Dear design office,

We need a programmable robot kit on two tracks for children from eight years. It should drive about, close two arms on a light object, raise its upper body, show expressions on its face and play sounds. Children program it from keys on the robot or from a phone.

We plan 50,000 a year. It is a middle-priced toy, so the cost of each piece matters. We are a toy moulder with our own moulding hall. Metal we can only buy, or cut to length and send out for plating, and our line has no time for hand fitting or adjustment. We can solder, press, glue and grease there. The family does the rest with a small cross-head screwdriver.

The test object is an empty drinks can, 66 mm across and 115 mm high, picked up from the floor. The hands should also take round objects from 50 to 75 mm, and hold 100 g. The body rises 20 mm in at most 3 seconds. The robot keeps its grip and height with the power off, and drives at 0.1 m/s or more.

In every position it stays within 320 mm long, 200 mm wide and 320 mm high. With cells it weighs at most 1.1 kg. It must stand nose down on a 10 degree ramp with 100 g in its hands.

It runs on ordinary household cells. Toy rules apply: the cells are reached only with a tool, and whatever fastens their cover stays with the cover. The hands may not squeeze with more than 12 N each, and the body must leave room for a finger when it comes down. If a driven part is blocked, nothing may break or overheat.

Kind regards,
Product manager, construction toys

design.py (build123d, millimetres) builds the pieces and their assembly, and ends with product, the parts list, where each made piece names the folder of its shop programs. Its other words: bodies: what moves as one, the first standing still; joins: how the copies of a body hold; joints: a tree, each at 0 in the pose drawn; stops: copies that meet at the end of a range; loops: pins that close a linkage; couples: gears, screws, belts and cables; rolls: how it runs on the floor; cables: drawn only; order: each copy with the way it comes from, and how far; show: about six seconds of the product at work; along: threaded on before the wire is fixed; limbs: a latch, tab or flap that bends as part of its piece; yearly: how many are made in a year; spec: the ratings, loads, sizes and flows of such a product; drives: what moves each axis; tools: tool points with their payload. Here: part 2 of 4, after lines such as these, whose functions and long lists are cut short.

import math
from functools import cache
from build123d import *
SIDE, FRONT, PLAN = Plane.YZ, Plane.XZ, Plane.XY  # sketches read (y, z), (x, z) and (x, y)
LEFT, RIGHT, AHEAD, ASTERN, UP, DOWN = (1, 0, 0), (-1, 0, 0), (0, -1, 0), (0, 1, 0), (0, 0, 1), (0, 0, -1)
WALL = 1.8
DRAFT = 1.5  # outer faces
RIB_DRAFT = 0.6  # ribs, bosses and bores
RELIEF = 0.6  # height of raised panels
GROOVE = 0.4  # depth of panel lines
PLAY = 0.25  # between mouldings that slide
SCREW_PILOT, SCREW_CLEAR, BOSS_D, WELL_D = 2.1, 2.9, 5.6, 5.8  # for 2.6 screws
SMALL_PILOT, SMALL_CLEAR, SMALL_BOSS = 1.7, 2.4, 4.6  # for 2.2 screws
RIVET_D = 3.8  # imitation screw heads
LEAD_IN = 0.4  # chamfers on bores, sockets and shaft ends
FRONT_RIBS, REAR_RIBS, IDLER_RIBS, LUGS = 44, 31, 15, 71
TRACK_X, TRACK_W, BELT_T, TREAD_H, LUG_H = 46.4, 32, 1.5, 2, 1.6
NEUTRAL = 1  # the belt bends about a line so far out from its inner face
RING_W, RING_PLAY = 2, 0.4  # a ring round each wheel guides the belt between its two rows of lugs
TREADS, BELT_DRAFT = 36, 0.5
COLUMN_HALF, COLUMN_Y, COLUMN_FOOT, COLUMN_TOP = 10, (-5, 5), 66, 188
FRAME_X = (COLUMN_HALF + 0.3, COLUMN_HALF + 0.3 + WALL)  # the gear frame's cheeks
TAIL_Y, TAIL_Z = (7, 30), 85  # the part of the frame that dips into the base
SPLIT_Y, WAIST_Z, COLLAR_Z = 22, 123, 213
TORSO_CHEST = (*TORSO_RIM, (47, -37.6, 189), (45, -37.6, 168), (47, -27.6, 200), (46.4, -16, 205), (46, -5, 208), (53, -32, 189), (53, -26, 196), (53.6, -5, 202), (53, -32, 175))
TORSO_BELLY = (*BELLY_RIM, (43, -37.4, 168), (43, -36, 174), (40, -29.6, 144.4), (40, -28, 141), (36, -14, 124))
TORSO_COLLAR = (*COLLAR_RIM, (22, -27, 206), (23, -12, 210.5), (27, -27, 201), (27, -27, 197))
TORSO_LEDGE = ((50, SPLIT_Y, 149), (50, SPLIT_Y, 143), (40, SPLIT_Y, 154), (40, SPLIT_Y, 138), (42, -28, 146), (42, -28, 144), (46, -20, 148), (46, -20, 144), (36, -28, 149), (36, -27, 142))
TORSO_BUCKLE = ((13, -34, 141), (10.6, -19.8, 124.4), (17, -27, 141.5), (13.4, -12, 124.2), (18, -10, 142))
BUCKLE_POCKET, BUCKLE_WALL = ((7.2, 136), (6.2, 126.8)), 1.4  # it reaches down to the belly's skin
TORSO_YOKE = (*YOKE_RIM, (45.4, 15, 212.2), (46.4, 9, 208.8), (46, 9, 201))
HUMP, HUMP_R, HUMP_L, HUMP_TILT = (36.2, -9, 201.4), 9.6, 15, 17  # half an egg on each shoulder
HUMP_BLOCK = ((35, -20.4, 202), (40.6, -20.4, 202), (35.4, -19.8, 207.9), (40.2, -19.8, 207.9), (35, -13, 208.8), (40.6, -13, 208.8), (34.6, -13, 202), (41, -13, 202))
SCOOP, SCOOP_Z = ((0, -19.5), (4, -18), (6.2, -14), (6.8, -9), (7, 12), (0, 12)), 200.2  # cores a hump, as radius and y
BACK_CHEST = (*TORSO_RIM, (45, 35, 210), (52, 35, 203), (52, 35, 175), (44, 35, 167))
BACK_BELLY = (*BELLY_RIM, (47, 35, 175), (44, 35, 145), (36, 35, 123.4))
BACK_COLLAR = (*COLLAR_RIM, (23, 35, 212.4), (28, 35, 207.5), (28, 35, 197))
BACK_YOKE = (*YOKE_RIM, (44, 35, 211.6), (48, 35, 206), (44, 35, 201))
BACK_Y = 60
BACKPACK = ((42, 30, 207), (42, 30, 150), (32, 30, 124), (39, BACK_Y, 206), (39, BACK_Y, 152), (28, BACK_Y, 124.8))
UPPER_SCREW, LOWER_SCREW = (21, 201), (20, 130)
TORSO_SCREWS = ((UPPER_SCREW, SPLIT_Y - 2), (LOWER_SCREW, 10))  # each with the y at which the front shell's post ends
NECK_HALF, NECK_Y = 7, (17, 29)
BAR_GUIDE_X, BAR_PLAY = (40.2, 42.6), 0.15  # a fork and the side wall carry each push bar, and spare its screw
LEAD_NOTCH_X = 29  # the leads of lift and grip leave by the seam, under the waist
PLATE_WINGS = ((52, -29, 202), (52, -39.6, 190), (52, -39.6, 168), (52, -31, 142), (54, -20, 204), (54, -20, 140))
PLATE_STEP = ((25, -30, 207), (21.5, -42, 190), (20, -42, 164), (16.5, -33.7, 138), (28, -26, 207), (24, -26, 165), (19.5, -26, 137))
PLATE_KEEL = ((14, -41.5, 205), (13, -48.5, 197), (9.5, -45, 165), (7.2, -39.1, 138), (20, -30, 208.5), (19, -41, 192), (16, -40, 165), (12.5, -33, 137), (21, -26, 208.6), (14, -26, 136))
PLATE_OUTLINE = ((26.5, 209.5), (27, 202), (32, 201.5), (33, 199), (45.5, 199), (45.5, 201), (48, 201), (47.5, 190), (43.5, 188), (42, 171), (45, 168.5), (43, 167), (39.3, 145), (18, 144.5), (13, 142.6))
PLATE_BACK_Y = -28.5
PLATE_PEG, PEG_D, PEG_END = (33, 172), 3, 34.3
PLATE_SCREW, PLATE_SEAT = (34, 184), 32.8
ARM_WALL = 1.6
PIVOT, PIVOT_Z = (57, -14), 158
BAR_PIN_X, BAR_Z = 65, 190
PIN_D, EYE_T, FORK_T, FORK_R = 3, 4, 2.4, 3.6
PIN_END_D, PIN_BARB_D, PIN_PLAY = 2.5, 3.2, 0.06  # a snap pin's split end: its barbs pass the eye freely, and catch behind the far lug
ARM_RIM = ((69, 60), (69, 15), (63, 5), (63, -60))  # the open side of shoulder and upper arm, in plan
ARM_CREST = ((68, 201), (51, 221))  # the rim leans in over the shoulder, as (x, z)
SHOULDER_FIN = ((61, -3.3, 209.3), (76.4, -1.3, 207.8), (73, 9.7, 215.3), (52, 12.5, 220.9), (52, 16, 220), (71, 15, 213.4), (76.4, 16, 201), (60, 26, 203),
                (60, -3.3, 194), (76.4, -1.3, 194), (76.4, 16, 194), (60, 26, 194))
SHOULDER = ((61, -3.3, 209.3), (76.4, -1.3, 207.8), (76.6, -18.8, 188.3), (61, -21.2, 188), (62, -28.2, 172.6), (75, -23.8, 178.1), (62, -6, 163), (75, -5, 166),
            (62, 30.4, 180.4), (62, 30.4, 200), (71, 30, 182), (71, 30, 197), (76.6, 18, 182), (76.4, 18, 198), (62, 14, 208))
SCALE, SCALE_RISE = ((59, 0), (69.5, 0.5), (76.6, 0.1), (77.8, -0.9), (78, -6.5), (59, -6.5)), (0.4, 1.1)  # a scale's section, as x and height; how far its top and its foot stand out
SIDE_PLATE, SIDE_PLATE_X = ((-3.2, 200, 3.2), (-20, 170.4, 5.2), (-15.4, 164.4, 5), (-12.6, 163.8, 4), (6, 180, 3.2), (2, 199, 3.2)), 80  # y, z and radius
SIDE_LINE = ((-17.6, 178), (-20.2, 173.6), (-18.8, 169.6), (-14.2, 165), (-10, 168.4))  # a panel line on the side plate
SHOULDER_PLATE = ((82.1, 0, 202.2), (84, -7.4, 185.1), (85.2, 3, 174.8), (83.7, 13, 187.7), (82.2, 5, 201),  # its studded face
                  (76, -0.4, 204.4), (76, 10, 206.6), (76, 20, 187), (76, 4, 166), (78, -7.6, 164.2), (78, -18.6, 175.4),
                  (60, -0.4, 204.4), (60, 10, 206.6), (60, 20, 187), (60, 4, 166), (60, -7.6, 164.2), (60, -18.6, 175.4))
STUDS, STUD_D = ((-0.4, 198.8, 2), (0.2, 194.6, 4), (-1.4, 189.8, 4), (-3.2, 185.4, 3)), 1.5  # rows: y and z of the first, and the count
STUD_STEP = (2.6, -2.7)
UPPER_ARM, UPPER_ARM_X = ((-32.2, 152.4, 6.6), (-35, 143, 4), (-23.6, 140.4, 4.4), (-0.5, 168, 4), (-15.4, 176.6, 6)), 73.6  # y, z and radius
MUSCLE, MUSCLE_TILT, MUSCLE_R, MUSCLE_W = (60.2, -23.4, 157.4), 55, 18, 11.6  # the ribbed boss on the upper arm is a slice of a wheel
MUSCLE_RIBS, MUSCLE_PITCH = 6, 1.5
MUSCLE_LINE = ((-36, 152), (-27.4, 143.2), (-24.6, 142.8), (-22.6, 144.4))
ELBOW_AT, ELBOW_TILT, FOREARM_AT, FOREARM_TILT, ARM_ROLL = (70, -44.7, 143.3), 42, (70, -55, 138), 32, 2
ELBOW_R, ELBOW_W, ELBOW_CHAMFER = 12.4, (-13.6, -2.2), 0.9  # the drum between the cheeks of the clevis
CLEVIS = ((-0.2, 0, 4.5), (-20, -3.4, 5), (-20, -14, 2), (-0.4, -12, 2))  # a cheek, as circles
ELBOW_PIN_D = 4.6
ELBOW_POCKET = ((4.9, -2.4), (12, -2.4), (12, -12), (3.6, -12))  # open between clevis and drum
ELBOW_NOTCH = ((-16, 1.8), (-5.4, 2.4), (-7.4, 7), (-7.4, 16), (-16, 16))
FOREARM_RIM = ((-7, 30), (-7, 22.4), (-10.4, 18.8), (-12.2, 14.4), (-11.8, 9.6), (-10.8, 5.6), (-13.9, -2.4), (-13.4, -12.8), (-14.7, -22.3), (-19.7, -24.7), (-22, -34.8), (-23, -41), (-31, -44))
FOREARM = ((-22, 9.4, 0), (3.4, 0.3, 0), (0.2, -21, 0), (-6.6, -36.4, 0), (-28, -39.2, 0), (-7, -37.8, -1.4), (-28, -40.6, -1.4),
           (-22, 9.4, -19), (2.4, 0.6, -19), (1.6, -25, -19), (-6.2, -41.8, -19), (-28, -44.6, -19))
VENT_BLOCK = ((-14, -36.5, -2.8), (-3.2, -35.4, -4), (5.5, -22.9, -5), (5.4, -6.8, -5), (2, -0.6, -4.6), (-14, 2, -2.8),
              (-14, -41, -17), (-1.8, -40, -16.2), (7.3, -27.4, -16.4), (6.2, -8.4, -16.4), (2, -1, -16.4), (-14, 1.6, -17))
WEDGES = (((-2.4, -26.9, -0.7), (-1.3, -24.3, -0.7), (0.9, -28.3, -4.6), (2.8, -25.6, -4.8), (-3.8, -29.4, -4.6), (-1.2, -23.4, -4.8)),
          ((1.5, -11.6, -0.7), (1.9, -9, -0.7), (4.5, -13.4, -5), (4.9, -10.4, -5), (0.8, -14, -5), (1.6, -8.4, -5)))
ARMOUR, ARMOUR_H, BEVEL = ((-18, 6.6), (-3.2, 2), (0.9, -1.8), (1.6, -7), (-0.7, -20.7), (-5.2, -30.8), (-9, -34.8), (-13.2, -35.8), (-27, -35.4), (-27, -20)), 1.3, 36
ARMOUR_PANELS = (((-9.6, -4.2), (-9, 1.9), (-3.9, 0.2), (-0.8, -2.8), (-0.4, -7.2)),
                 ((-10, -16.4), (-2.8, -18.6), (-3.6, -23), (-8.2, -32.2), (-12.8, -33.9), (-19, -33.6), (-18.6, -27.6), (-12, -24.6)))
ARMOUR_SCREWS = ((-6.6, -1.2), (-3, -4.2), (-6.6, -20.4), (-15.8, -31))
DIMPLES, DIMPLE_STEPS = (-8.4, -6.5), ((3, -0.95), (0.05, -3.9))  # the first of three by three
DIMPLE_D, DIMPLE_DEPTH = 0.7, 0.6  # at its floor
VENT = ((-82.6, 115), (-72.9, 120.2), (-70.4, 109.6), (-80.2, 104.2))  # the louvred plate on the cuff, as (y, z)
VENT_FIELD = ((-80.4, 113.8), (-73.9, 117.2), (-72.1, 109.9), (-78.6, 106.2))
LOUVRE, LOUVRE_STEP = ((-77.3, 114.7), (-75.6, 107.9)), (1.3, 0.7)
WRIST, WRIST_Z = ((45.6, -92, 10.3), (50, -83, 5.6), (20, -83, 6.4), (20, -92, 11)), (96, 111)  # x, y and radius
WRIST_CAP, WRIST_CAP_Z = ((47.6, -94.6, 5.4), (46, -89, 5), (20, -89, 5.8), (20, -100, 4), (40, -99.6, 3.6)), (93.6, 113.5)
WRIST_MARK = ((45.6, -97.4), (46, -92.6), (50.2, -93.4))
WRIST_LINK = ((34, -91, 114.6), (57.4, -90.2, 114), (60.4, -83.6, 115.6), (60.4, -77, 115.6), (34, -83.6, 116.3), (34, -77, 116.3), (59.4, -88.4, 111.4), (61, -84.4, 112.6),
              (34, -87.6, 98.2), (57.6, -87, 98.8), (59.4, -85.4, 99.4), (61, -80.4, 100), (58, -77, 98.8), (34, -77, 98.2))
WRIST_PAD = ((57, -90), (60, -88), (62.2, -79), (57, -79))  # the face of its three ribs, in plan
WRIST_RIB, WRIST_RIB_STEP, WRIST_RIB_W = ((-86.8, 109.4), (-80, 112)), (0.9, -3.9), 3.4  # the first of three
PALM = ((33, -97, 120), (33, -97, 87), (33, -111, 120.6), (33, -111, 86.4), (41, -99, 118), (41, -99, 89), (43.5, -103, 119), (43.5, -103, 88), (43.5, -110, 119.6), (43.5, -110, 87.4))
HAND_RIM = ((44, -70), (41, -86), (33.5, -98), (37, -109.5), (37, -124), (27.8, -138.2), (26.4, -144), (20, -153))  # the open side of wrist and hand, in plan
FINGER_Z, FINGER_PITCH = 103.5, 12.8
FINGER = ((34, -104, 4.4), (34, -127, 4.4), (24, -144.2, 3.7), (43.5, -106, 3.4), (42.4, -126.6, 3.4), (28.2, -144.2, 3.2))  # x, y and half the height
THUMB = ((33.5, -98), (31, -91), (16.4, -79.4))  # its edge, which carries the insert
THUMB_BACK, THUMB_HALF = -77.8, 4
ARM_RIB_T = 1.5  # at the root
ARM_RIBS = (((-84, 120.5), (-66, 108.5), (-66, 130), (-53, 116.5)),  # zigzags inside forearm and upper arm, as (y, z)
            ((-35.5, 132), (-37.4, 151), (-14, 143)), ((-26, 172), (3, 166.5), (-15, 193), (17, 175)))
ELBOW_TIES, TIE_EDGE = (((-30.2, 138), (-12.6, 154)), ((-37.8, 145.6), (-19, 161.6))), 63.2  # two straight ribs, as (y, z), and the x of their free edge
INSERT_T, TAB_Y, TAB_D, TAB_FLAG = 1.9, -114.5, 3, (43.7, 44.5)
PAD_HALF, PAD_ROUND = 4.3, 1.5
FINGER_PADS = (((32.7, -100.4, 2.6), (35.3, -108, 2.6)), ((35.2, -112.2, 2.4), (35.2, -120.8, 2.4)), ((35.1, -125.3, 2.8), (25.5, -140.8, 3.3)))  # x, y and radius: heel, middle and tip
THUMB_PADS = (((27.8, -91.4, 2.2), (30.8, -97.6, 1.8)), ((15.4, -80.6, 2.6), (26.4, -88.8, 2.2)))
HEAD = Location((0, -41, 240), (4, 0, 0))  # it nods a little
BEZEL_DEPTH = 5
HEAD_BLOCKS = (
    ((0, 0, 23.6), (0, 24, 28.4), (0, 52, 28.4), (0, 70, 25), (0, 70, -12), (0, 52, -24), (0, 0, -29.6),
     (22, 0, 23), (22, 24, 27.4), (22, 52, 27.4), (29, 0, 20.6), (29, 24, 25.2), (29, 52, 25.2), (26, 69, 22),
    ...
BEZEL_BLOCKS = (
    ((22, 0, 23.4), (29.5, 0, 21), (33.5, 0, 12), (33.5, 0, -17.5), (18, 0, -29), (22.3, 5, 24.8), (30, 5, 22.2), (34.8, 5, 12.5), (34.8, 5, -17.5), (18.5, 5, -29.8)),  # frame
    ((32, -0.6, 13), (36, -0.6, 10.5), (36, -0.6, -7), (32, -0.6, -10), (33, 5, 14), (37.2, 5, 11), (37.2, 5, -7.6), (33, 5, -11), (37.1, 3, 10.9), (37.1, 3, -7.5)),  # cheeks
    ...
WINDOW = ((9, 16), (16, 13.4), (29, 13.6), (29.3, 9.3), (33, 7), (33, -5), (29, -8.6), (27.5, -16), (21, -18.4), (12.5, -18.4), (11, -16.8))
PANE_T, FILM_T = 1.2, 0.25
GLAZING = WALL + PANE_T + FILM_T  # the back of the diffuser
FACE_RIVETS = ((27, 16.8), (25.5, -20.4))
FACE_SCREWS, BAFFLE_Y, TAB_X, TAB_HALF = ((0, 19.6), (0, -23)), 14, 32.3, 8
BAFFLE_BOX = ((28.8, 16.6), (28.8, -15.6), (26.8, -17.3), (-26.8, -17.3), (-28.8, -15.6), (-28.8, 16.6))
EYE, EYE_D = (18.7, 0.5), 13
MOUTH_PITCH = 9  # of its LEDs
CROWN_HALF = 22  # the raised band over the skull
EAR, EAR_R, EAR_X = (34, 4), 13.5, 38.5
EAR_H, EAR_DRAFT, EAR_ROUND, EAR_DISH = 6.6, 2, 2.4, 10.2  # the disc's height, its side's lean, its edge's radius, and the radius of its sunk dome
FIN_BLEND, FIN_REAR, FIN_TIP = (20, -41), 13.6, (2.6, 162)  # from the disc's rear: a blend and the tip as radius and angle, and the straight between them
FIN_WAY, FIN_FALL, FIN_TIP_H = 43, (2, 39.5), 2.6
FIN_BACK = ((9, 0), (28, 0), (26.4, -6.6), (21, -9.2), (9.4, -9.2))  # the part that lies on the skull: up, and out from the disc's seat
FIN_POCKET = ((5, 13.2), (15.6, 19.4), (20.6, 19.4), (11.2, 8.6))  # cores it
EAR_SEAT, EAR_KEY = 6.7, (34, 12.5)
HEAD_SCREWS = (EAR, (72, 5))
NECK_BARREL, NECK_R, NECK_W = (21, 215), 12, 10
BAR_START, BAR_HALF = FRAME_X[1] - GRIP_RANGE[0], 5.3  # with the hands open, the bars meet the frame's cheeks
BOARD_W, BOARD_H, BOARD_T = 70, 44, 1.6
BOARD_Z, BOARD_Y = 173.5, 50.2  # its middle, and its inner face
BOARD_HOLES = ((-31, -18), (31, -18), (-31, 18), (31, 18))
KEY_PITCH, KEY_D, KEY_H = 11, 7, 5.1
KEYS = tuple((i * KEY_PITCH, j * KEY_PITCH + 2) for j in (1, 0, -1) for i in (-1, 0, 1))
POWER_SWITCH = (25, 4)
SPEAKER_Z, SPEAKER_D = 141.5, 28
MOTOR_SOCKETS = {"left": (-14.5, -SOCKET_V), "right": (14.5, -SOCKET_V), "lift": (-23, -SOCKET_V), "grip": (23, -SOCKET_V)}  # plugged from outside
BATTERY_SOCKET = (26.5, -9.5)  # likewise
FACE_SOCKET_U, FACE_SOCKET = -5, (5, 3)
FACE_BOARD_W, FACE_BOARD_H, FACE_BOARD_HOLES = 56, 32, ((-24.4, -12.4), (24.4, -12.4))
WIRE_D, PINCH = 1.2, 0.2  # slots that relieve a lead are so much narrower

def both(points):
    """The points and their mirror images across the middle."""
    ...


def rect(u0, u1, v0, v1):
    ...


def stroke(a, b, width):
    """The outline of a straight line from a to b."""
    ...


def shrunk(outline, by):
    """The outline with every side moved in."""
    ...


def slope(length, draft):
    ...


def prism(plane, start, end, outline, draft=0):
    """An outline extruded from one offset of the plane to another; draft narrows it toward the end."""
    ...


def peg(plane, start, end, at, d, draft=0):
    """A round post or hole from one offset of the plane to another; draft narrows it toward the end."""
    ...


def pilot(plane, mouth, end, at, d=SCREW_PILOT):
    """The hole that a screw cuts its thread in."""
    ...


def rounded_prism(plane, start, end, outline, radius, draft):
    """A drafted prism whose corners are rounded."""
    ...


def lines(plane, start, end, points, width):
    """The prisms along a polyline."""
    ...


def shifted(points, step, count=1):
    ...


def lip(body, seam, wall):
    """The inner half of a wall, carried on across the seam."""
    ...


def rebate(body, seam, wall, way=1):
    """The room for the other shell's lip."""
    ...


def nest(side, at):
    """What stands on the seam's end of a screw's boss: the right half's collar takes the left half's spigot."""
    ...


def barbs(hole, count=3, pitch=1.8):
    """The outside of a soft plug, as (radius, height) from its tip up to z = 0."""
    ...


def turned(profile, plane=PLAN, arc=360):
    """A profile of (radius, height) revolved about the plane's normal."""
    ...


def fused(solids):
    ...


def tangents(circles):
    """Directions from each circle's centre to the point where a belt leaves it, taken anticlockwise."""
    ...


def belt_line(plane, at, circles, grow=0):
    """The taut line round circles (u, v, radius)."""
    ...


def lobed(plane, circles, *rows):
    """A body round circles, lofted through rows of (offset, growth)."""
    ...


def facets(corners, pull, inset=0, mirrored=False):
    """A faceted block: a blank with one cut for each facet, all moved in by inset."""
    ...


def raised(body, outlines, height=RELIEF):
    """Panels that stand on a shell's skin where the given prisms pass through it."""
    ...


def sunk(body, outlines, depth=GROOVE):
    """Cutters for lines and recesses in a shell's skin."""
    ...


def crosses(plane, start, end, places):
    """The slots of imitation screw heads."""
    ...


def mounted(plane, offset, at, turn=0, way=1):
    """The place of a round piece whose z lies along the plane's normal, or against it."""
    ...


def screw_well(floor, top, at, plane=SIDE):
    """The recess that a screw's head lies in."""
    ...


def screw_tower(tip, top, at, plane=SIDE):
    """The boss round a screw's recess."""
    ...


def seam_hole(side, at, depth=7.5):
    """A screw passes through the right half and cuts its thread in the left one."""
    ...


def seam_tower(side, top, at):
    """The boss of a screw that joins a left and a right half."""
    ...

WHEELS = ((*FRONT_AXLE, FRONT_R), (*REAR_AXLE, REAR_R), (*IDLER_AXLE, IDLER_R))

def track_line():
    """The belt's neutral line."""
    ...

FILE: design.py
def on_track(along, out=0):
    """The point so far along the belt's neutral line, and so far out from its inner face."""
    line = track_line()
    part = along / line.length % 1
    return tuple(line.position_at(part) + line.tangent_at(part).rotate(Axis.Z, -90) * (out - NEUTRAL))[:2]


def rib_turn(axle):
    """How a wheel is turned so that its ribs lie between the belt's lugs."""
    k = [wheel[:2] for wheel in WHEELS].index(axle)
    ways = tangents(WHEELS)
    middle = Vector(axle) + Vector(WHEELS[k][2], 0).rotate(Axis.Z, math.degrees(ways[k - 1] + (ways[k] - ways[k - 1]) % math.tau / 2))
    gaps = [Vector(on_track((n + 0.5) * track_line().length / LUGS)) for n in range(LUGS)]
    way = min(gaps, key=lambda gap: (gap - middle).length) - Vector(axle)
    return math.degrees(math.atan2(way.Y, way.X))


def across_belt(z0, z1, outline):
    """A plate or lug, drawn as (along, out), that leans with the belt's draft."""
    ends = [[(*on_track(along, out + belt_lean(z)), z) for along, out in outline] for z in (z0, z1)]
    return Solid.make_loft([Wire.make_polygon(end) for end in ends], ruled=True)


def belt_lean(z):
    """How far the draft moves the belt out, at a place across its width."""
    return slope(TRACK_W / 2, BELT_DRAFT) - slope(z, BELT_DRAFT)


def belt_face(out, z0=0):
    return lobed(PLAN, WHEELS, (z0, out + belt_lean(0)), (TRACK_W, out + belt_lean(TRACK_W)))


def make_track():
    """An endless band with two rows of lugs inside, and saw-tooth plates outside that each carry a chevron."""
    # Between its plates the band is so thin that its moulded corners ask under 0.02 N m of the drive as they travel.
    pitch, step, top, plates, chevrons = track_line().length / LUGS, track_line().length / TREADS, BELT_T + TREAD_H, [], []
    for k in range(TREADS):
        low, high = ((k + 1) * step, BELT_T + 0.1), (k * step + 0.4, top - 0.4)
        plates.append(across_belt(0, TRACK_W, ((k * step, 0.8), high, low, ((k + 1) * step, 0.8), ((k + 0.5) * step, 0.8))))
        way = Vector(on_track(*low)) - Vector(on_track(*high))
        out = way.normalized().rotate(Axis.Z, -90)
        plate = Plane(Vector(on_track(*high)) + out * belt_lean(0), Vector(UP) - out * slope(1, BELT_DRAFT), out + Vector(UP) * slope(1, BELT_DRAFT))
        reach = way.length * math.copysign(1, plate.y_dir.dot(way))
        chevrons.append(prism(plate, -0.4, 0.4, ((3, 0.04 * reach), (TRACK_W - 3, 0.04 * reach), (TRACK_W - 9, 0.62 * reach), (9, 0.62 * reach))))
    with BuildPart() as track:
        add(belt_face(BELT_T))
        add(belt_face(0), mode=Mode.SUBTRACT)
        add(plates)
        add(chevrons)
        lug = ((-1.3, 0.5), (-0.7, -LUG_H), (0.7, -LUG_H), (1.3, 0.5))
        row = (TRACK_W - RING_W) / 2 - RING_PLAY
        add([across_belt(z, z + row, shifted(lug, (pitch, 0), k)) for k in range(LUGS) for z in (0, TRACK_W - row)])
    return track.part


# Torso

@cache
def torso_body(inset=0):
    return fused([facets(block, AHEAD, inset, True) for block in (TORSO_CHEST, TORSO_BELLY, TORSO_COLLAR, TORSO_YOKE, TORSO_LEDGE, TORSO_BUCKLE)])


@cache
def back_body(inset=0):
    return fused([facets(block, ASTERN, inset, True) for block in (BACK_CHEST, BACK_BELLY, BACK_COLLAR, BACK_YOKE, BACKPACK)])


def bar_section(play=0):
    """A push bar's outline, as (y, z) from its axis."""
    return shrunk(both(((2.6, BAR_HALF), (BAR_HALF - 0.1, 2.6), (BAR_HALF, 0), (BAR_HALF - 0.1, -2.6), (2.6, -BAR_HALF))), -play)


def shell_openings():
    """What passes between the two shells: push bars, neck, column and gear frame.."""
    bars = prism(SIDE, -60, 60, [(SPLIT_Y + y, BAR_Z + z) for y, z in bar_section(BAR_PLAY)])
    ends = [bars & prism(PLAN, 0, 300, rect(side * 50, side * 60, 0, 40)) for side in (1, -1)]
    neck = both(((NECK_HALF + 0.1, NECK_Y[0] - 0.1), (NECK_HALF + 0.2, SPLIT_Y), (NECK_HALF + 0.1, NECK_Y[1] + 0.1)))
    waist = both(((COLUMN_HALF + 0.5, COLUMN_Y[0] - 0.5), (COLUMN_HALF + 0.6, TAIL_Y[0] - 0.3), (FRAME_X[1] + 0.1, TAIL_Y[0] - 0.2), (FRAME_X[1] + 0.3, SPLIT_Y), (FRAME_X[1] + 0.2, TAIL_Y[1] + 0.2)))
    return [*ends, prism(PLAN, COLLAR_Z - 5, COLLAR_Z + 2, neck), prism(PLAN, WAIST_Z - 2, WAIST_Z + 3.6, waist)]


TORSO_SEAM = Plane((0, SPLIT_Y, 0), z_dir=ASTERN)


def torso_wells():
    """Behind the chest plate: the coring of the upper posts, and the seats of the plate's bosses"""
    return [screw_well(11 - SPLIT_Y, 40, at, FRONT) for at in both((UPPER_SCREW,))] + [peg(FRONT, PLATE_SEAT, 40, at, SMALL_BOSS + 0.4, -RIB_DRAFT) for at in both((PLATE_SCREW,))]


def chest_opening():
    """Behind the chest plate.."""
    return prism(FRONT, 22, 45, both(((25.6, 194.6), (25.6, 165), (21, 149.4))), -1)


def pivot_holes():
    return [peg(PLAN, PIVOT_Z - EYE_T, PIVOT_Z + EYE_T, at, PIN_D + 0.2) for at in both((PIVOT,))]


def hump():
    """The rounded hump on the left shoulder, with a block on its front."""
    with BuildPart() as feature:
        with BuildSketch(Plane(Pos(HUMP) * Rot(HUMP_TILT, 0, 0))):
            Ellipse(HUMP_R, HUMP_L)
            split(bisect_by=SIDE)
        revolve(axis=Axis(HUMP, Vector(ASTERN).rotate(Axis.X, HUMP_TILT)), revolution_arc=-180)
        add(facets(HUMP_BLOCK, AHEAD))
    return feature.solid()


def scoops(grow=0):
    """They core the humps from inside.."""
    return [turned([(r and r + grow, y - grow) for r, y in SCOOP], Plane((x, 0, SCOOP_Z), DOWN, ASTERN)) for x in (HUMP[0], -HUMP[0])]


def buckle_pocket(grow=0):
    return prism(FRONT, 12, 40, shrunk(both(BUCKLE_POCKET), -grow), -DRAFT) - facets(TORSO_BELLY, AHEAD, grow, True)


def make_torso_front():
    x, y = PIVOT
    with BuildPart() as lug:  # carries an arm's pivot
        add(prism(PLAN, PIVOT_Z - EYE_T, PIVOT_Z + EYE_T, ((40, y - 10), (x + 1.5, y - FORK_R), (x + FORK_R, y - 1.5), (x + FORK_R, y + 1.5), (x + 1.5, y + FORK_R), (40, y + 10))))
        add(prism(SIDE, x, 38, rect(y - 20, y + 20, PIVOT_Z - EYE_T / 2, PIVOT_Z + EYE_T / 2), -RIB_DRAFT).fuse(
            prism(SIDE, x, x + 5, rect(y - 20, y + 20, PIVOT_Z - EYE_T / 2, PIVOT_Z + EYE_T / 2), RIB_DRAFT)), mode=Mode.INTERSECT)
    with BuildPart() as shell:
        add(torso_body())
        add([lug.part, lug.part.mirror(SIDE), hump(), hump().mirror(SIDE)])
        add(torso_body(WALL), mode=Mode.SUBTRACT)
        add(scoops(), mode=Mode.SUBTRACT)
        (upper, upper_end), (lower, lower_end) = TORSO_SCREWS
        posts = [screw_tower(-upper_end, 40, at, FRONT) for at in both((upper,))] + [peg(FRONT, -lower_end, 30, at, BOSS_D - 0.4, -RIB_DRAFT) for at in both((lower,))]
        posts += [prism(FRONT, 8, 40, rect(side * (UPPER_SCREW[0] - 3), side * 31, UPPER_SCREW[1], COLLAR_Z), -1) for side in (1, -1)]  # webs to the collar
        posts += [peg(FRONT, PEG_END - 0.5, 40, at, PEG_D + 2.6, -RIB_DRAFT) for at in both((PLATE_PEG,))]
        posts += [peg(FRONT, PLATE_SEAT - 1.5, 40, at, SMALL_BOSS + 3.2, -RIB_DRAFT) for at in both((PLATE_SCREW,))]
        add([post & torso_body(WALL / 2) for post in (*posts, buckle_pocket(BUCKLE_WALL))])
        split(bisect_by=FRONT.offset(-SPLIT_Y), keep=Keep.TOP)
        add(rebate(back_body, TORSO_SEAM, WALL, -1), mode=Mode.SUBTRACT)
        add(raised(torso_body, [peg(FRONT, 20, 45, at, 2.4) for at in both(((45.6, 185.5), (44.6, 174), (36, 200.6), (43, 200.6)))]))  # studs beside the chest plate
        add(buckle_pocket(), mode=Mode.SUBTRACT)
        add([chest_opening()] + shell_openings() + torso_wells() + pivot_holes(), mode=Mode.SUBTRACT)
        add([pilot(FRONT, -end, depth - end, at) for (place, end), depth in zip(TORSO_SCREWS, (7.5, 8)) for at in both((place,))], mode=Mode.SUBTRACT)
        add([peg(FRONT, 30, 45, at, d) for place, d in ((PLATE_PEG, PEG_D + 0.15), (PLATE_SCREW, SMALL_CLEAR)) for at in both((place,))], mode=Mode.SUBTRACT)
    return shell.part


def on_board(u, v):
    """A place on the main board, which faces astern, as (x, z)."""
    return (-u, BOARD_Z + v)


def back_wells():
    return [screw_well(-end - 4, -BACK_Y - 1, at, FRONT) for place, end in TORSO_SCREWS for at in both((place,))]


def lead_notch():
    """The way in for the head's lead."""
    return prism(FRONT, -43, -BACK_Y - 1, rect(-FACE_SOCKET_U - 6, -FACE_SOCKET_U + 6, 200.5, 210), -DRAFT)


def waist_notches():
    """The ways out for the leads of lift and grip."""
    return [prism(FRONT, -SPLIT_Y - WIRE_D - 0.4, 2 - SPLIT_Y, rect(x - WIRE_D - 0.2, x + WIRE_D + 0.2, WAIST_Z - 1, WAIST_Z + 2.6), -2) for x in (LEAD_NOTCH_X, -LEAD_NOTCH_X)]


def plug_windows():
    """The plugs of motors and cells go in from outside."""
    places = [(on_board(*at), 2) for at in MOTOR_SOCKETS.values()] + [(on_board(*BATTERY_SOCKET), 4)]
    return [prism(FRONT, WALL - BACK_Y + 0.5, -BACK_Y - 1, rect(x - ways - 1.2, x + ways + 1.2, z - 3.2, z + 2.2), -3) for (x, z), ways in places]


def bar_guide():
    """A fork on the back's wall, open ahead, that the left push bar slides in."""
    jaw, high = SPLIT_Y - 3.6, BAR_HALF + BAR_PLAY
    slot = [(SPLIT_Y + y, BAR_Z + z) for y, z in bar_section(BAR_PLAY) if y > 0]
    slot += [(jaw + LEAD_IN, BAR_Z - high - 0.06), (jaw - 1, BAR_Z - high - 1.4), (jaw - 1, BAR_Z + high + 1.4), (jaw + LEAD_IN, BAR_Z + high + 0.06)]
    return prism(FRONT, -34, -jaw, rect(*BAR_GUIDE_X, BAR_Z - 12, BAR_Z + 12), RIB_DRAFT) - prism(SIDE, 30, 50, slot)


def make_torso_back():
    """The back with keypad, power switch, sockets and speaker grille.."""
    inner = WALL - BACK_Y
    holes = [on_board(*at) for at in BOARD_HOLES]
    with BuildPart() as shell:
        add(back_body())
        add(back_body(WALL), mode=Mode.SUBTRACT)
        split(bisect_by=FRONT.offset(-SPLIT_Y), keep=Keep.BOTTOM)
        add(lip(back_body, TORSO_SEAM, WALL))
        add([bar_guide(), bar_guide().mirror(SIDE)])
        for (x, z), reach in ((UPPER_SCREW, 5), (LOWER_SCREW, -8)):  # webs to roof and floor
            add([prism(FRONT, -SPLIT_Y - 2.2, -BACK_Y, rect(side * x - 3.9, side * x + 3.9, z, z + reach), -RIB_DRAFT) & back_body(WALL / 2) for side in (1, -1)])
        room = back_body(WALL / 2).fuse(prism(FRONT, 0, -SPLIT_Y, rect(-40, 40, 0, 200)))
        add([screw_tower(-end - 2, -BACK_Y, at, FRONT) & room for place, end in TORSO_SCREWS for at in both((place,))])
        add([peg(FRONT, -BOARD_Y - BOARD_T, inner - 0.5, at, SMALL_BOSS, -RIB_DRAFT) for at in holes])
        seat = peg(FRONT, inner + 2.8, inner - 0.5, (0, SPEAKER_Z), SPEAKER_D + 2.6).fuse(prism(FRONT, inner + 2.8, inner - 0.5, rect(-7, 7, WAIST_Z, SPEAKER_Z)))
        add(seat & back_body(WALL / 2))  # for the speaker
        add([peg(FRONT, inner + 3, inner + 1, (0, SPEAKER_Z), SPEAKER_D + 0.2), peg(FRONT, inner + 3, inner, (0, SPEAKER_Z), SPEAKER_D - 4)], mode=Mode.SUBTRACT)
        add([prism(FRONT, inner + 1, -BACK_Y - 1, rect(-half, half, SPEAKER_Z + z - 1, SPEAKER_Z + z + 1)) for z, half in ((-8, 7), (-4, 10), (0, 11), (4, 10), (8, 7))], mode=Mode.SUBTRACT)
        add([peg(FRONT, inner + 1, -BACK_Y - 1, on_board(*at), KEY_D + 0.6) for at in KEYS], mode=Mode.SUBTRACT)
        x, z = on_board(*POWER_SWITCH)
        add(prism(FRONT, inner + 1, -BACK_Y - 1, rect(x - 3.8, x + 3.8, z - 6.7, z + 6.7)), mode=Mode.SUBTRACT)
        add(shell_openings() + back_wells() + [lead_notch()] + waist_notches() + plug_windows(), mode=Mode.SUBTRACT)
        add([peg(FRONT, -end, -end - 5, at, SCREW_CLEAR) for place, end in TORSO_SCREWS for at in both((place,))], mode=Mode.SUBTRACT)
        add([pilot(FRONT, -BOARD_Y - BOARD_T, inner - 0.4, at, SMALL_PILOT) for at in holes], mode=Mode.SUBTRACT)
    return shell.part


@cache
def plate_body(inset=0):
    return fused([facets(block, AHEAD, inset, True) for block in (PLATE_WINGS, PLATE_STEP, PLATE_KEEL)])


def plate_blank():
    return prism(FRONT, -PLATE_BACK_Y, 55, both(PLATE_OUTLINE), RIB_DRAFT)


def make_chest_plate():
    def through(outlines):
        return [prism(FRONT, -PLATE_BACK_Y, 55, [(side * x, z) for x, z in outline]) for outline in outlines for side in (1, -1)]

    rivets = both(((8.8, 201.3), (4.8, 193.5), (3.4, 165.5)))
    doors = (((0.5, 195.8), (11.6, 195.8), (8.4, 165), (6.4, 144), (0.5, 144)),)
    lid = prism(FRONT, 38, 55, both(((13, 204.2), (12, 198))))
    pads = (rect(14.5, 18.6, 178.5, 184), rect(13.5, 18, 171.5, 177.5))
    saltire = (stroke((24, 162), (36, 149), 1.6), stroke((23.5, 149), (37.5, 162), 1.6))
    with BuildPart() as plate:
        add(plate_body())
        add(plate_body(WALL), mode=Mode.SUBTRACT)
        add(prism(FRONT, 31, 45, rect(-14, 14, 140, PLATE_OUTLINE[-1][1] + 1.6), -RIB_DRAFT) & plate_body(WALL / 2))  # shuts the keel below
        add(plate_blank(), mode=Mode.INTERSECT)
        add(raised(plate_body, [*through(doors), lid, *through((((16.2, 170.6), (19.2, 170.6), (18.6, 160), (15.6, 160)),))], GROOVE))
        add(raised(plate_body, through(pads + saltire) + through((stroke((23, 166.6), (42.4, 166.6), 1.2),))))
        add(raised(plate_body, [peg(FRONT, 38, 55, at, RIVET_D) for at in rivets], 1))
        add(sunk(plate_body, crosses(FRONT, 38, 55, rivets), -RELIEF), mode=Mode.SUBTRACT)
        add([peg(FRONT, 38.5, PEG_END, at, PEG_D, 1) for at in both((PLATE_PEG,))])
        add([peg(FRONT, PLATE_SEAT, 38.5, at, SMALL_BOSS, -RIB_DRAFT) for at in both((PLATE_SCREW,))])
        add([pilot(FRONT, PLATE_SEAT, 38.4, at, SMALL_PILOT) for at in both((PLATE_SCREW,))], mode=Mode.SUBTRACT)
    return plate.part


# Arms and hands

def sloping(origin, tilt):
    """A plane that slopes down ahead by tilt, and outward by its draft."""
    return Plane(Pos(origin) * Rot(tilt, ARM_ROLL, 0))


ELBOW, CUFF = sloping(ELBOW_AT, ELBOW_TILT), sloping(FOREARM_AT, FOREARM_TILT)
FINGERS = tuple(FINGER_Z + k * FINGER_PITCH for k in (-1, 0, 1))
ARM_PINS = ((PIVOT, PIVOT_Z, 1), ((BAR_PIN_X, SPLIT_Y), BAR_Z, -1))  # place, height, and whether the head is up or down


def on_cuff(corners):
    return tuple(tuple(CUFF.from_local_coords(corner)) for corner in corners)


def inboard(plane, start, end, rim, reach=-80):
    """All that lies on the inner side of a rim."""
    return prism(plane, start, end, (*rim, (reach, rim[-1][1]), (reach, rim[0][1])))

def shoulder_side(shift=0):
    """All that lies on the inner side of shoulder and upper arm."""
    (x0, z0), (x1, z1) = ARM_CREST
    return inboard(PLAN, 40, 270, shifted(ARM_RIM, (shift, 0))) - prism(FRONT, -70, 30, ((x0 + shift + 4, z0 - 5), (x1 + shift, z1), (x1 + shift, 280), (x0 + shift + 4, 280)))


def forearm_side(shift=0):
    """All that lies on the inner side of elbow, forearm and hand."""
    return fused([inboard(plane, start, end, shifted(rim, (shift, 0))) for plane, start, end, rim in ((CUFF, -60, 60, FOREARM_RIM), (PLAN, 40, 170, HAND_RIM))])


def slab(circles, x, chamfer, inset):
    """A plate round circles in the side view, out to x, with draft and a chamfered edge."""
    edge = chamfer - 0.6 * inset
    top = ((x - inset - edge, -0.3 - inset), (x - inset, -0.3 - inset - edge)) if edge > 0 else ((x - inset, -0.3 - inset),)
    return lobed(SIDE, circles, (54, slope(x - 54, DRAFT) - 0.3 - inset), *top)


def muscle(inset=0):
    """The ribbed boss on the upper arm."""
    r, half = MUSCLE_R - inset, MUSCLE_W / 2 - inset
    side = [(r - 6, half + 0.3), (r - 0.8, half), (r, half - 0.8)]
    ribs = [(r - depth, (k - (MUSCLE_RIBS - 1) / 2) * MUSCLE_PITCH + along) for k in range(MUSCLE_RIBS * (inset == 0)) for depth, along in ((0, -0.4), (GROOVE, 0), (0, 0.4))]
    profile = (*((a, -b) for a, b in side), *ribs, *reversed(side), (0, half + 0.5), (0, -half - 0.5))
    return turned(profile, Plane(MUSCLE, RIGHT, Vector(0, 0, 1).rotate(Axis.X, MUSCLE_TILT))) & prism(SIDE, UPPER_ARM_X - 1 - 2 * inset, 90, rect(-60, 10, 120, 190))


def side_plate(inset=0):
    return slab(SIDE_PLATE, SIDE_PLATE_X, 0.8, inset)


def upper_arm(inset=0):
    return slab(UPPER_ARM, UPPER_ARM_X, 1.2, inset)


@cache
def shoulder_body(inset=0):
    return fused([*(facets(block, LEFT, inset) for block in (SHOULDER, SHOULDER_FIN, SHOULDER_PLATE)), side_plate(inset), upper_arm(inset), muscle(inset)])


def scales():
    """Three plates that overlap down the shoulder's front, each with a crease."""
    top_in, top_out, foot_out, foot_in = (Vector(corner) for corner in SHOULDER[:4])
    out, sections = (top_in - top_out).cross(foot_out - top_out).normalized(), []
    for k in range(3):
        for part, rise in zip((k + 0.04, k + 1), SCALE_RISE):
            inner, outer = top_in + (foot_in - top_in) * part / 3, top_out + (foot_out - top_out) * part / 3
            sections.append(Wire.make_polygon([inner + (outer - inner) * (x + rise / 2 - inner.X) / (outer.X - inner.X) + out * (rise + height) for x, height in SCALE]))
    return Solid.make_loft(sections, ruled=True)


def barrel(plane, circles, span, inset, chamfer=0):
    """The drum of an imitation hinge: round on the outside, running straight in toward the rim, its two faces drafted."""
    low, high = span[0] + inset, span[1] - inset
    edge = max(chamfer - 0.6 * inset, 0)
    rows = ((low - 1.3, -edge - 1.3), (low + edge, 0), (high - edge, 0), (high + 1.3, -edge - 1.3)) if edge else ((low - 1.3, 0), (high + 1.3, 0))
    across = Plane(plane.from_local_coords((circles[0][0] + circles[0][2], 0, 0)), plane.y_dir, LEFT)
    return lobed(plane, circles, *((at, grow - inset) for at, grow in rows)) & prism(across, 1, -45, rect(-200, 200, low, high), -DRAFT)


def elbow_drum(inset=0):
    return barrel(ELBOW, ((0, 0, ELBOW_R), (-20, 0, ELBOW_R + 1.4), (-20, -11, 5), (-4, -10.4, 4)), ELBOW_W, inset, ELBOW_CHAMFER)


def finger_corners(z):
    return tuple((x, y, z + way * half) for x, y, half in FINGER for way in (1, -1))


def vent_block(inset=0):
    return facets(on_cuff(VENT_BLOCK), LEFT, inset)


def wrist_link(inset=0):
    return facets(WRIST_LINK, LEFT, inset)


def wrist_cap(inset=0):
    return barrel(PLAN, WRIST_CAP, WRIST_CAP_Z, inset)


@cache
def hand_body(inset=0):
    return fused([facets(block, LEFT, inset) for block in (PALM, *map(finger_corners, FINGERS))])


@cache
def forearm_body(inset=0):
    """From the elbow to the fingertips."""
    return fused([elbow_drum(inset), facets(on_cuff(FOREARM), LEFT, inset), vent_block(inset), wrist_link(inset), barrel(PLAN, WRIST, WRIST_Z, inset), wrist_cap(inset), hand_body(inset)])


def arm_forks():
    """Two pairs of lugs: one on the torso's pivot, one on the push bar's eye."""
    lugs = []
    for (x, y), z, _ in ARM_PINS:
        outline = lobed(PLAN, ((x, y, FORK_R), (x + 26, y - 2, 8)), (z - 8, 0), (z + 8, 0))
        for middle in (z - (EYE_T + FORK_T) / 2 - 0.4, z + (EYE_T + FORK_T) / 2 + 0.4):
            lugs.append(outline & prism(SIDE, x - FORK_R - 1, 90, rect(y - 20, y + 20, middle - FORK_T / 2, middle + FORK_T / 2), -RIB_DRAFT))
    return fused(lugs) & shoulder_body(ARM_WALL / 2).fuse(shoulder_side(0.5))


def arm_ribs():
    """Zigzags stiffen the open shell against twisting, and two ties carry the elbow's walls on to the pivot's lugs.."""
    lower, *upper = (fused([prism(SIDE, crown, edge, stroke(a, b, ARM_RIB_T), 0.5) for a, b in zip(line, line[1:])]) for line, crown, edge in zip(ARM_RIBS, (78, 85, 85), (58, 64.6, 69.6)))
    ties = [prism(SIDE, 85, TIE_EDGE, stroke(*tie, ARM_RIB_T), 0.5) for tie in ELBOW_TIES]
    return [lower & forearm_body(ARM_WALL / 2), *(ribs & shoulder_body(ARM_WALL / 2).fuse(elbow_drum(ARM_WALL / 2)) for ribs in upper + ties)]


def thumb():
    """Two webs and a back that run in from the wrist's wall; the insert's tongue lies between them."""
    plan = prism(PLAN, 80, 130, (*THUMB, (THUMB[-1][0], -70), (74, -70), (74, THUMB[0][1])))
    channel = prism(SIDE, 74, 15, rect(-99, THUMB_BACK + 0.5, FINGER_Z - THUMB_HALF - 0.5, FINGER_Z + THUMB_HALF + 0.5), 0.5)
    channel -= prism(SIDE, 74, 15, rect(-101, THUMB_BACK - 1.7, FINGER_Z - THUMB_HALF + 1.7, FINGER_Z + THUMB_HALF - 1.7), -0.5)
    return channel & plan & forearm_body(ARM_WALL / 2).fuse(forearm_side(0.5))


def arm_pin_hole(at, z, way, reach=6):
    """Through a fork's two lugs, narrower in the far one."""
    return peg(PLAN, z, z + way * reach, at, PIN_D + PIN_PLAY).fuse(peg(PLAN, z, z - way * 5.5, at, PIN_END_D + PIN_PLAY))


def upright(plane, at, outline, low, high):
    """An outline on a sloping plane, carried straight up and down."""
    with BuildPart() as feature:
        with BuildSketch(Plane(Pos(0, 0, low) * Location(plane.offset(at)))):
            Polygon(*outline, align=None)
        extrude(amount=high - low, dir=UP)
    return feature.solid()


def clevis():
    """The forearm's two cheeks on the elbow's drum, and the head of their pin."""
    low, high = ELBOW_W
    cheek = lobed(ELBOW, CLEVIS, (high - 0.6, 0.6), (-0.4, 0), (0, -0.4))
    under = barrel(ELBOW, ((0, 0, 4.5), (-20, 0, 5.8), (-20, -14, 2), (-0.4, -12, 2)), (low - 1.4, low + 1), 0)
    head = Plane(ELBOW.from_local_coords((0, 0, 0)), ELBOW.x_dir, ELBOW.z_dir)
    ring = turned(((ELBOW_PIN_D / 2 - 0.7, 0.1), (ELBOW_PIN_D / 2 - 0.1, -GROOVE), (ELBOW_PIN_D / 2 + 0.5, 0.1)), head)
    return [cheek - ring, under]


def elbow_pocket():
    """Open down into the drum. Its sides are upright"""
    return peg(ELBOW, ELBOW_W[1] - ARM_WALL - 1.2, 4, (0, 0), 2 * (ELBOW_R - 1.3)) & upright(ELBOW, ELBOW_W[1], ELBOW_POCKET, -12, 12)


def elbow_notch():
    return prism(ELBOW, ELBOW_W[1] - 4, 1, ELBOW_NOTCH)


def armour():
    """The plate on the forearm: two sunk panels with screw heads, and nine dimples."""
    floor = ARMOUR_H - GROOVE
    with BuildPart() as plate:
        add(rounded_prism(CUFF, -0.3, ARMOUR_H, shrunk(ARMOUR, -0.2), 3, BEVEL))
        add([rounded_prism(CUFF, ARMOUR_H + 0.1, floor, panel, 1.8, BEVEL) for panel in ARMOUR_PANELS], mode=Mode.SUBTRACT)
        add([peg(CUFF, floor - 0.1, floor + 0.5, at, RIVET_D, BEVEL + 2) for at in ARMOUR_SCREWS])
        slots = [upright(CUFF, floor + 0.2, stroke((u - 0.7, v - way), (u + 0.7, v + way), 0.65), 0, 1.5) for u, v in ARMOUR_SCREWS for way in (-0.7, 0.7)]
        add(fused(slots), mode=Mode.SUBTRACT)
        rows = [shifted([DIMPLES], DIMPLE_STEPS[0], i) for i in range(3)]
        add([peg(CUFF, ARMOUR_H - DIMPLE_DEPTH, ARMOUR_H + 0.1, *shifted(row, DIMPLE_STEPS[1], j), DIMPLE_D, -BEVEL - 4) for row in rows for j in range(3)], mode=Mode.SUBTRACT)
    return plate.part


def studs():
    """On the shoulder plate."""
    places = [at for y, z, count in STUDS for k in range(count) for at in shifted([(y, z)], STUD_STEP, k)]
    return raised(lambda inset: facets(SHOULDER_PLATE, LEFT, inset), [peg(SIDE, 80, 88, at, STUD_D) for at in places], GROOVE)


@cache
def arm():
    """The left arm, in one piece from shoulder to fingers, open on its inner side."""
    louvres = [prism(SIDE, 64, 80, stroke(*shifted(LOUVRE, LOUVRE_STEP, k), 0.75)) for k in range(3)]
    nails = [prism(SIDE, 26, 46, rect(-142, -127.6, z - 2.1, z + 2.1)) for z in FINGERS]
    wrist_ribs = [prism(SIDE, 56, 64, stroke(*shifted(WRIST_RIB, WRIST_RIB_STEP, k), WRIST_RIB_W), DRAFT) & prism(PLAN, 90, 120, WRIST_PAD) for k in range(3)]
    with BuildPart() as upper:
        add(shoulder_body())
        add([scales(), *studs()])
        add(sunk(side_plate, lines(SIDE, 79, 82, SIDE_LINE, 0.8)) + sunk(upper_arm, lines(SIDE, 72.6, 75, MUSCLE_LINE, 0.9)), mode=Mode.SUBTRACT)
        add(shoulder_side(), mode=Mode.SUBTRACT)
    with BuildPart() as lower:
        add(forearm_body())
        add([*clevis(), armour(), *(facets(on_cuff(wedge), LEFT) & prism(CUFF, -8, -0.7, rect(-5, 8, -40, 0)) for wedge in WEDGES)])
        add(raised(vent_block, [prism(SIDE, 64, 80, VENT)], 0.8) + wrist_ribs)
        add(raised(vent_block, [peg(SIDE, 64, 80, at, 1.6) for at in shrunk(VENT, 1.15)], 1.3))
        add(sunk(vent_block, [prism(SIDE, 64, 80, VENT_FIELD)], -0.4) + sunk(hand_body, nails), mode=Mode.SUBTRACT)
        add(sunk(vent_block, louvres, 0.3) + sunk(wrist_cap, lines(PLAN, 112, 116, WRIST_MARK, 0.8), 0.25), mode=Mode.SUBTRACT)
        add([forearm_side(), elbow_notch()], mode=Mode.SUBTRACT)
    with BuildPart() as part:
        add([upper.part, lower.part])
        add(shoulder_body(ARM_WALL), mode=Mode.SUBTRACT)
        add(forearm_body(ARM_WALL), mode=Mode.SUBTRACT)
        add(arm_ribs())
        add([arm_forks(), thumb()])
        add([elbow_pocket(), *(arm_pin_hole(*pin) for pin in ARM_PINS), *(peg(SIDE, 38, 50, (TAB_Y, z), TAB_D) for z in FINGERS)], mode=Mode.SUBTRACT)
    return part.part


def make_arm_left():
    return arm()


def make_arm_right():
    with BuildPart() as part:
        add(arm().mirror(SIDE))
    return part.part


def hand_side(inset=0):
    """All that lies so far in from the edge of thumb, palm and fingers."""
    rim = ((THUMB[-1][0], -60), *reversed(THUMB), *HAND_RIM[3:])
    return prism(PLAN, 40, 170, shrunk((*rim, (-20, rim[-1][1]), (-20, rim[0][1])), inset))


def pad(circles, z):
    """One lobe of an insert, round on all its edges."""
    near, far = circles
    with BuildPart() as lobe:
        with BuildSketch(PLAN.offset(z)):
            add(Face(belt_line(PLAN, 0, (near, far, (far[0] + 14, far[1], far[2] + 0.3), (near[0] + 14, near[1], near[2] + 0.3)))))
        extrude(amount=PAD_HALF, both=True)
        fillet(lobe.edges().filter_by(PLAN), PAD_ROUND)
    return lobe.solid()


def insert():
    """The soft lining of the left hand: three lobes on each finger and two on the thumb. Three tabs are pulled through the knuckles."""
    heel, tip = FINGER_PADS[0][0][1], FINGER_PADS[-1][-1][1]
    webs = [rect(tip, TAB_Y, z - PAD_HALF + 1, z + PAD_HALF - 1) for z in FINGERS]
    webs += [rect(-121, heel + 1, FINGERS[0] - PAD_HALF + 1, FINGERS[-1] + PAD_HALF - 1), ((heel, FINGER_Z - 10), (-91, FINGER_Z - 6), (-90, FINGER_Z - 3), (-90, FINGER_Z + 3), (-91, FINGER_Z + 6), (heel, FINGER_Z + 10))]
    with BuildPart() as part:
        add(fused([prism(SIDE, 10, 50, web) for web in webs]) - hand_side(INSERT_T))
        add([pad(circles, z) for circles in FINGER_PADS for z in FINGERS] + [pad(circles, FINGER_Z) for circles in THUMB_PADS])
        add(hand_side(), mode=Mode.INTERSECT)
        tongues = [prism(SIDE, 20, 42, rect(-137, -128, z - 1.7, z + 1.7)) for z in FINGERS] + [prism(SIDE, 10, 42, rect(-90, -82.4, FINGER_Z - 2.3, FINGER_Z + 2.3))]
        add((fused(tongues) & hand_side(-1.4)) - hand_side(0.5))
        for z in FINGERS:
            add([peg(SIDE, 36, 43.6, (TAB_Y, z), TAB_D), peg(SIDE, 43.3, TAB_FLAG[1], (TAB_Y, z), TAB_D + 1.2)])
            add(prism(SIDE, *TAB_FLAG, stroke((TAB_Y, z), (TAB_Y + 4.6, z + 2.4), 1.8)))
    return part.part


def make_insert_left():
    return insert()


def make_insert_right():
    with BuildPart() as part:
        add(insert().mirror(SIDE))
    return part.part


# Head

@cache
def head_body(inset=0):
    barrel = HEAD.inverse() * lobed(SIDE, ((*NECK_BARREL, NECK_R), (NECK_BARREL[0] - 12, NECK_BARREL[1] + 14, NECK_R)), (-4, 0.1 - inset), (NECK_W - 1.5 - inset * 0.4, -0.3 - inset), (NECK_W - inset, -1.8 - inset * 0.4))
    barrel = barrel & HEAD.inverse() * prism(SIDE, -5, 12, rect(-20, 60, COLLAR_Z + 0.1 + inset, 260), RIB_DRAFT)
    ring = turned(((0, 25), (EAR_R + 3.2 - inset, 25), (EAR_R + 2.6 - inset, EAR_X - 1.8 - inset), (EAR_R + 1.2 - inset, EAR_X - 1.6 - inset), (EAR_R + 1 - inset, EAR_X - inset), (0, EAR_X - inset)), Plane((0, *EAR), ASTERN, LEFT))
    return fused([*(facets(block, LEFT, inset) for block in HEAD_BLOCKS), barrel, ring])


def head_wells(side):
    return [screw_well(2 if side < 0 else 9, 45, at) for at in HEAD_SCREWS]


def head_notch():
    """The way out for the face's lead."""
    return prism(SIDE, 10, -2, rect(78, 83, -14, -4), -DRAFT)


HEAD_FRONT = Plane((0, BEZEL_DEPTH, 0), z_dir=(-slope(1, RIB_DRAFT), 1, 0))


def head_half(side):
    """A half of the head, drawn as the left one."""
    panels = (((12, 16.6), (23, 18.4), (24.6, 22), (13, 20.6)), ((6.4, -9.6), (19, -9.6), (15.6, 0), (17.4, 10.2), (6.4, 10.2)), ((81, -1), (95, 4), (95, 9), (81, 8.4)), rect(79, 95, 11.4, 14))
    pads = (((9, -4), (14.6, -3.6), (14.6, 4), (9, 4.4)), ((84, 1.6), (91, 4.2), (91, 7), (84, 6.6)))
    with BuildPart() as half:
        add(head_body())
        add(HEAD.inverse() * prism(SIDE, -1, NECK_HALF, rect(*NECK_Y, COLLAR_Z - 3.8, COLLAR_Z + 1), RIB_DRAFT))  # neck
        add(HEAD.inverse() * prism(SIDE, -1, NECK_HALF + 2, rect(NECK_Y[0] - 3, NECK_Y[1] + 3, COLLAR_Z - 4.2, COLLAR_Z - 2.3), RIB_DRAFT))
        add(head_body(WALL), mode=Mode.SUBTRACT)
        add(HEAD.inverse() * prism(SIDE, -2, NECK_HALF - WALL, rect(NECK_Y[0] + WALL, NECK_Y[1] - WALL, COLLAR_Z - 2.4, COLLAR_Z + 4), RIB_DRAFT), mode=Mode.SUBTRACT)
        pocket = rect(BAFFLE_Y - 1.55, BAFFLE_Y + 0.05, -TAB_HALF - 0.05, TAB_HALF + 0.05)  # holds a tab of the baffle
        add([post & head_body(WALL / 2) for post in (prism(SIDE, 29.5, 38, shrunk(pocket, -1.4), -RIB_DRAFT), *(seam_tower(side, 45, at) for at in HEAD_SCREWS))])
        add(prism(SIDE, TAB_X + 0.05, 29, pocket, -RIB_DRAFT), mode=Mode.SUBTRACT)
        add(raised(head_body, [prism(SIDE, 22, 45, panel) for panel in panels] + [prism(SIDE, -1, CROWN_HALF - 0.4, rect(2, 51, 20, 35))]))
        add(raised(head_body, [prism(SIDE, 22, 45, pad) for pad in pads], 1.4))
        split(bisect_by=SIDE, keep=Keep.TOP)
        above_neck = HEAD.inverse() * prism(SIDE, -5, 5, rect(-60, 80, COLLAR_Z + 3, 300))
        for step in (rebate if side > 0 else lip)(head_body, SIDE, WALL):
            add(step & above_neck, mode=Mode.SUBTRACT if side > 0 else Mode.ADD)
        add([nest(side, at) for at in HEAD_SCREWS])
        split(bisect_by=HEAD_FRONT, keep=Keep.TOP)
        add(head_wells(side) + [seam_hole(side, at) for at in HEAD_SCREWS], mode=Mode.SUBTRACT)
        add([peg(SIDE, EAR_X - 6.2, EAR_X + 1, EAR, EAR_SEAT - 0.06, -RIB_DRAFT), peg(SIDE, EAR_X - 3, EAR_X + 1, EAR_KEY, 2.2)], mode=Mode.SUBTRACT)
        if side > 0:
            add(head_notch(), mode=Mode.SUBTRACT)
    return half.part


def make_head_left():
    return head_half(1)


def make_head_right():
    with BuildPart() as half:
        add(head_half(-1).mirror(SIDE))
    return half.part


@cache
def bezel_body(inset=0):
    return fused([facets(block, AHEAD, inset, True) for block in BEZEL_BLOCKS])


def make_bezel():
    rivets = both(FACE_RIVETS)
    with BuildPart() as bezel:
        add(bezel_body())
        add(bezel_body(WALL), mode=Mode.SUBTRACT)
        split(bisect_by=FRONT.offset(-BEZEL_DEPTH), keep=Keep.TOP)
        add([peg(FRONT, 1.5 - BAFFLE_Y, 8, at, 4.2, -RIB_DRAFT) & bezel_body(WALL / 2).fuse(prism(FRONT, -2, -20, rect(-9, 9, -30, 30))) for at in FACE_SCREWS])
        add(prism(FRONT, -GLAZING, 6, shrunk(both(WINDOW), -2.2), -1) & bezel_body(WALL / 2))
        add(prism(FRONT, -WALL, -GLAZING, shrunk(both(WINDOW), -1)), mode=Mode.SUBTRACT)  # seat of the window
        add(raised(bezel_body, [peg(FRONT, -1, 8, at, RIVET_D - 0.4) for at in rivets]))
        add(sunk(bezel_body, crosses(FRONT, -1, 8, rivets), -0.2), mode=Mode.SUBTRACT)
        add(prism(FRONT, -WALL - 1, 10, both(WINDOW), -DRAFT), mode=Mode.SUBTRACT)
        add([pilot(FRONT, 1.5 - BAFFLE_Y, -2, at, SMALL_PILOT) for at in FACE_SCREWS], mode=Mode.SUBTRACT)
    return bezel.part


def make_window():
    with BuildPart() as pane:
        add(prism(FRONT, -WALL - PANE_T, -WALL, shrunk(both(WINDOW), -0.9), DRAFT))
    return pane.part


FILM_OUTLINE = shrunk(both(WINDOW), -0.8)


def make_diffuser():
    """An opal film behind the window. Eyes, brows and mouth glow on it, and are seen from all sides.."""
    with BuildPart() as film:
        with BuildSketch(FRONT.offset(-GLAZING)):
            Polygon(*FILM_OUTLINE, align=None)
        extrude(amount=FILM_T, dir=AHEAD)
    return film.part


def baffle_room():
    return prism(FRONT, -BAFFLE_Y, -GLAZING - 1.5, shrunk(BAFFLE_BOX, 1.4), 1)


def make_baffle():
    """Lies behind the diffuser: openings for eyes, brows and mouth, and walls that keep their light apart.."""
    front, flange = -GLAZING - 0.05, 1.5 - BAFFLE_Y
    x, z = EYE
    with BuildSketch(FRONT) as openings:
        with Locations(*both((EYE,))):
            Circle(EYE_D / 2)
        for side in (1, -1):
            SlotArc(Edge.make_three_point_arc((side * (x - 5), z + 9.5), (side * x, z + 10.4), (side * (x + 6), z + 9)), 1.8)
        SlotArc(Edge.make_three_point_arc((-18, -10.4), (0, -13.4), (18, -10.4)), 2.6)
    with BuildPart() as baffle:
        add(prism(FRONT, -BAFFLE_Y, front, BAFFLE_BOX, 1))
        add(prism(FRONT, -BAFFLE_Y, flange, both(((3, 22.4), (6, 16), (28, 16), (28, TAB_HALF), (TAB_X, TAB_HALF), (TAB_X, -TAB_HALF), (28, -TAB_HALF), (25, -16.6), (6.5, -16.6), (3, -25.6)))))
        add(baffle_room(), mode=Mode.SUBTRACT)
        walls = [rect(-28, 28, -8.3, -7), rect(-28, 28, 7.2, 8.5), rect(-0.65, 0.65, -7.5, 16), *(rect(u - 0.65, u + 0.65, -16.6, -7.5) for u in (MOUTH_PITCH, -MOUTH_PITCH))]
        add([prism(FRONT, front - 1, 2 - BAFFLE_Y, wall, RIB_DRAFT) for wall in walls])
        add([peg(FRONT, front - 1, -BAFFLE_Y, at, SMALL_BOSS + 2.6, RIB_DRAFT) & baffle_room() for at in both(((25, -13),))])
        extrude(openings.sketch, amount=front - 1.6, mode=Mode.SUBTRACT)
        add([pilot(FRONT, -BAFFLE_Y, front - 1.5, at, SMALL_PILOT) for at in FACE_BOARD_HOLES], mode=Mode.SUBTRACT)
        add([peg(FRONT, -BAFFLE_Y, flange, at, SMALL_CLEAR) for at in FACE_SCREWS], mode=Mode.SUBTRACT)
    return baffle.part


def ear_outline():
    """The disc, and the fin that flows out of it."""
    with BuildSketch() as outline:
        with BuildLine():
            blend = JernArc((EAR_R, 0), (0, 1), *FIN_BLEND)
            rear = PolarLine(blend @ 1, FIN_REAR, direction=blend % 1)
            tip = JernArc(rear @ 1, rear % 1, *FIN_TIP)
            front = IntersectingLine(tip @ 1, tip % 1, Edge.make_circle(EAR_R))
            ThreePointArc(front @ 1, (-EAR_R, 0), blend @ 0)
        make_face()
        fillet(outline.vertices().sort_by_distance(front @ 1)[0], 6)
    return outline.sketch


def ear_hollow(grow=0):
    return turned(((0, 4.8 + grow), (5, 4.6 + grow), (EAR_R - 2.8 + grow, 3.8 + grow), (EAR_R - 1.9 + grow, 2.8 + grow / 2), (EAR_R - 1.6 + grow, 0), (0, 0)))


def ear():
    """The left ear: a disc with a sunk dome, and a broad fin that sweeps back over the skull, soft enough to give under a knock."""
    along = Plane((0, 0, 0), Vector(1, 0, 0).rotate(Axis.Z, FIN_WAY), Vector(0, -1, 0).rotate(Axis.Z, FIN_WAY))
    plug = barbs(EAR_SEAT)
    with BuildPart() as back:
        extrude(ear_outline(), amount=-10, taper=DRAFT)
        add(prism(SIDE, 2, 40, FIN_BACK), mode=Mode.INTERSECT)
        add(mounted(SIDE, EAR_X, EAR).inverse() * head_body(-PLAY), mode=Mode.SUBTRACT)
    with BuildPart() as part:
        extrude(ear_outline(), amount=EAR_H + 1, taper=EAR_DRAFT)
        with BuildSketch(along):  # the face falls away toward the fin's tip
            with BuildLine():
                level = Line((-20, EAR_H), (FIN_FALL[0], EAR_H))
                fall = TangentArc(level @ 1, (FIN_FALL[1], FIN_TIP_H), tangent=level % 1)
                Polyline(fall @ 1, (FIN_FALL[1], 10), (-20, 10), level @ 0)
            make_face()
        extrude(amount=30, both=True, mode=Mode.SUBTRACT)
        flat, falling = part.faces().filter_by(lambda face: face.normal_at().Z > 0.8)
        fillet(set(flat.edges()) ^ set(falling.edges()), EAR_ROUND)
        with BuildSketch(FRONT):
            with BuildLine():
                dome = TangentArc((0, EAR_H - 0.05), (EAR_DISH - 0.5, EAR_H - 1), tangent=(1, 0))
                Polyline(dome @ 1, (EAR_DISH, EAR_H + 1), (0, EAR_H + 1), dome @ 0)
            make_face()
        revolve(axis=Axis.Z, mode=Mode.SUBTRACT)
        add(back.part)
        add([ear_hollow(), prism(PLAN, -10, 2.8, FIN_POCKET, DRAFT)], mode=Mode.SUBTRACT)
        add(turned(((0, plug[0][1]), *plug, (EAR_SEAT / 2, 5.2), (0, 5.2))))  # plugs the screw's recess
        add(peg(PLAN, 4.4, -6, (0, 0), 3.2, -1), mode=Mode.SUBTRACT)
        add(peg(PLAN, 4.6, -1.8, tuple(Vector(EAR_KEY) - Vector(EAR))[:2], 2.2, 1))
    return part.part


def make_ear_left():
    return ear()


def make_ear_right():
    with BuildPart() as part:
        add(ear().mirror(PLAN))
    return part.part
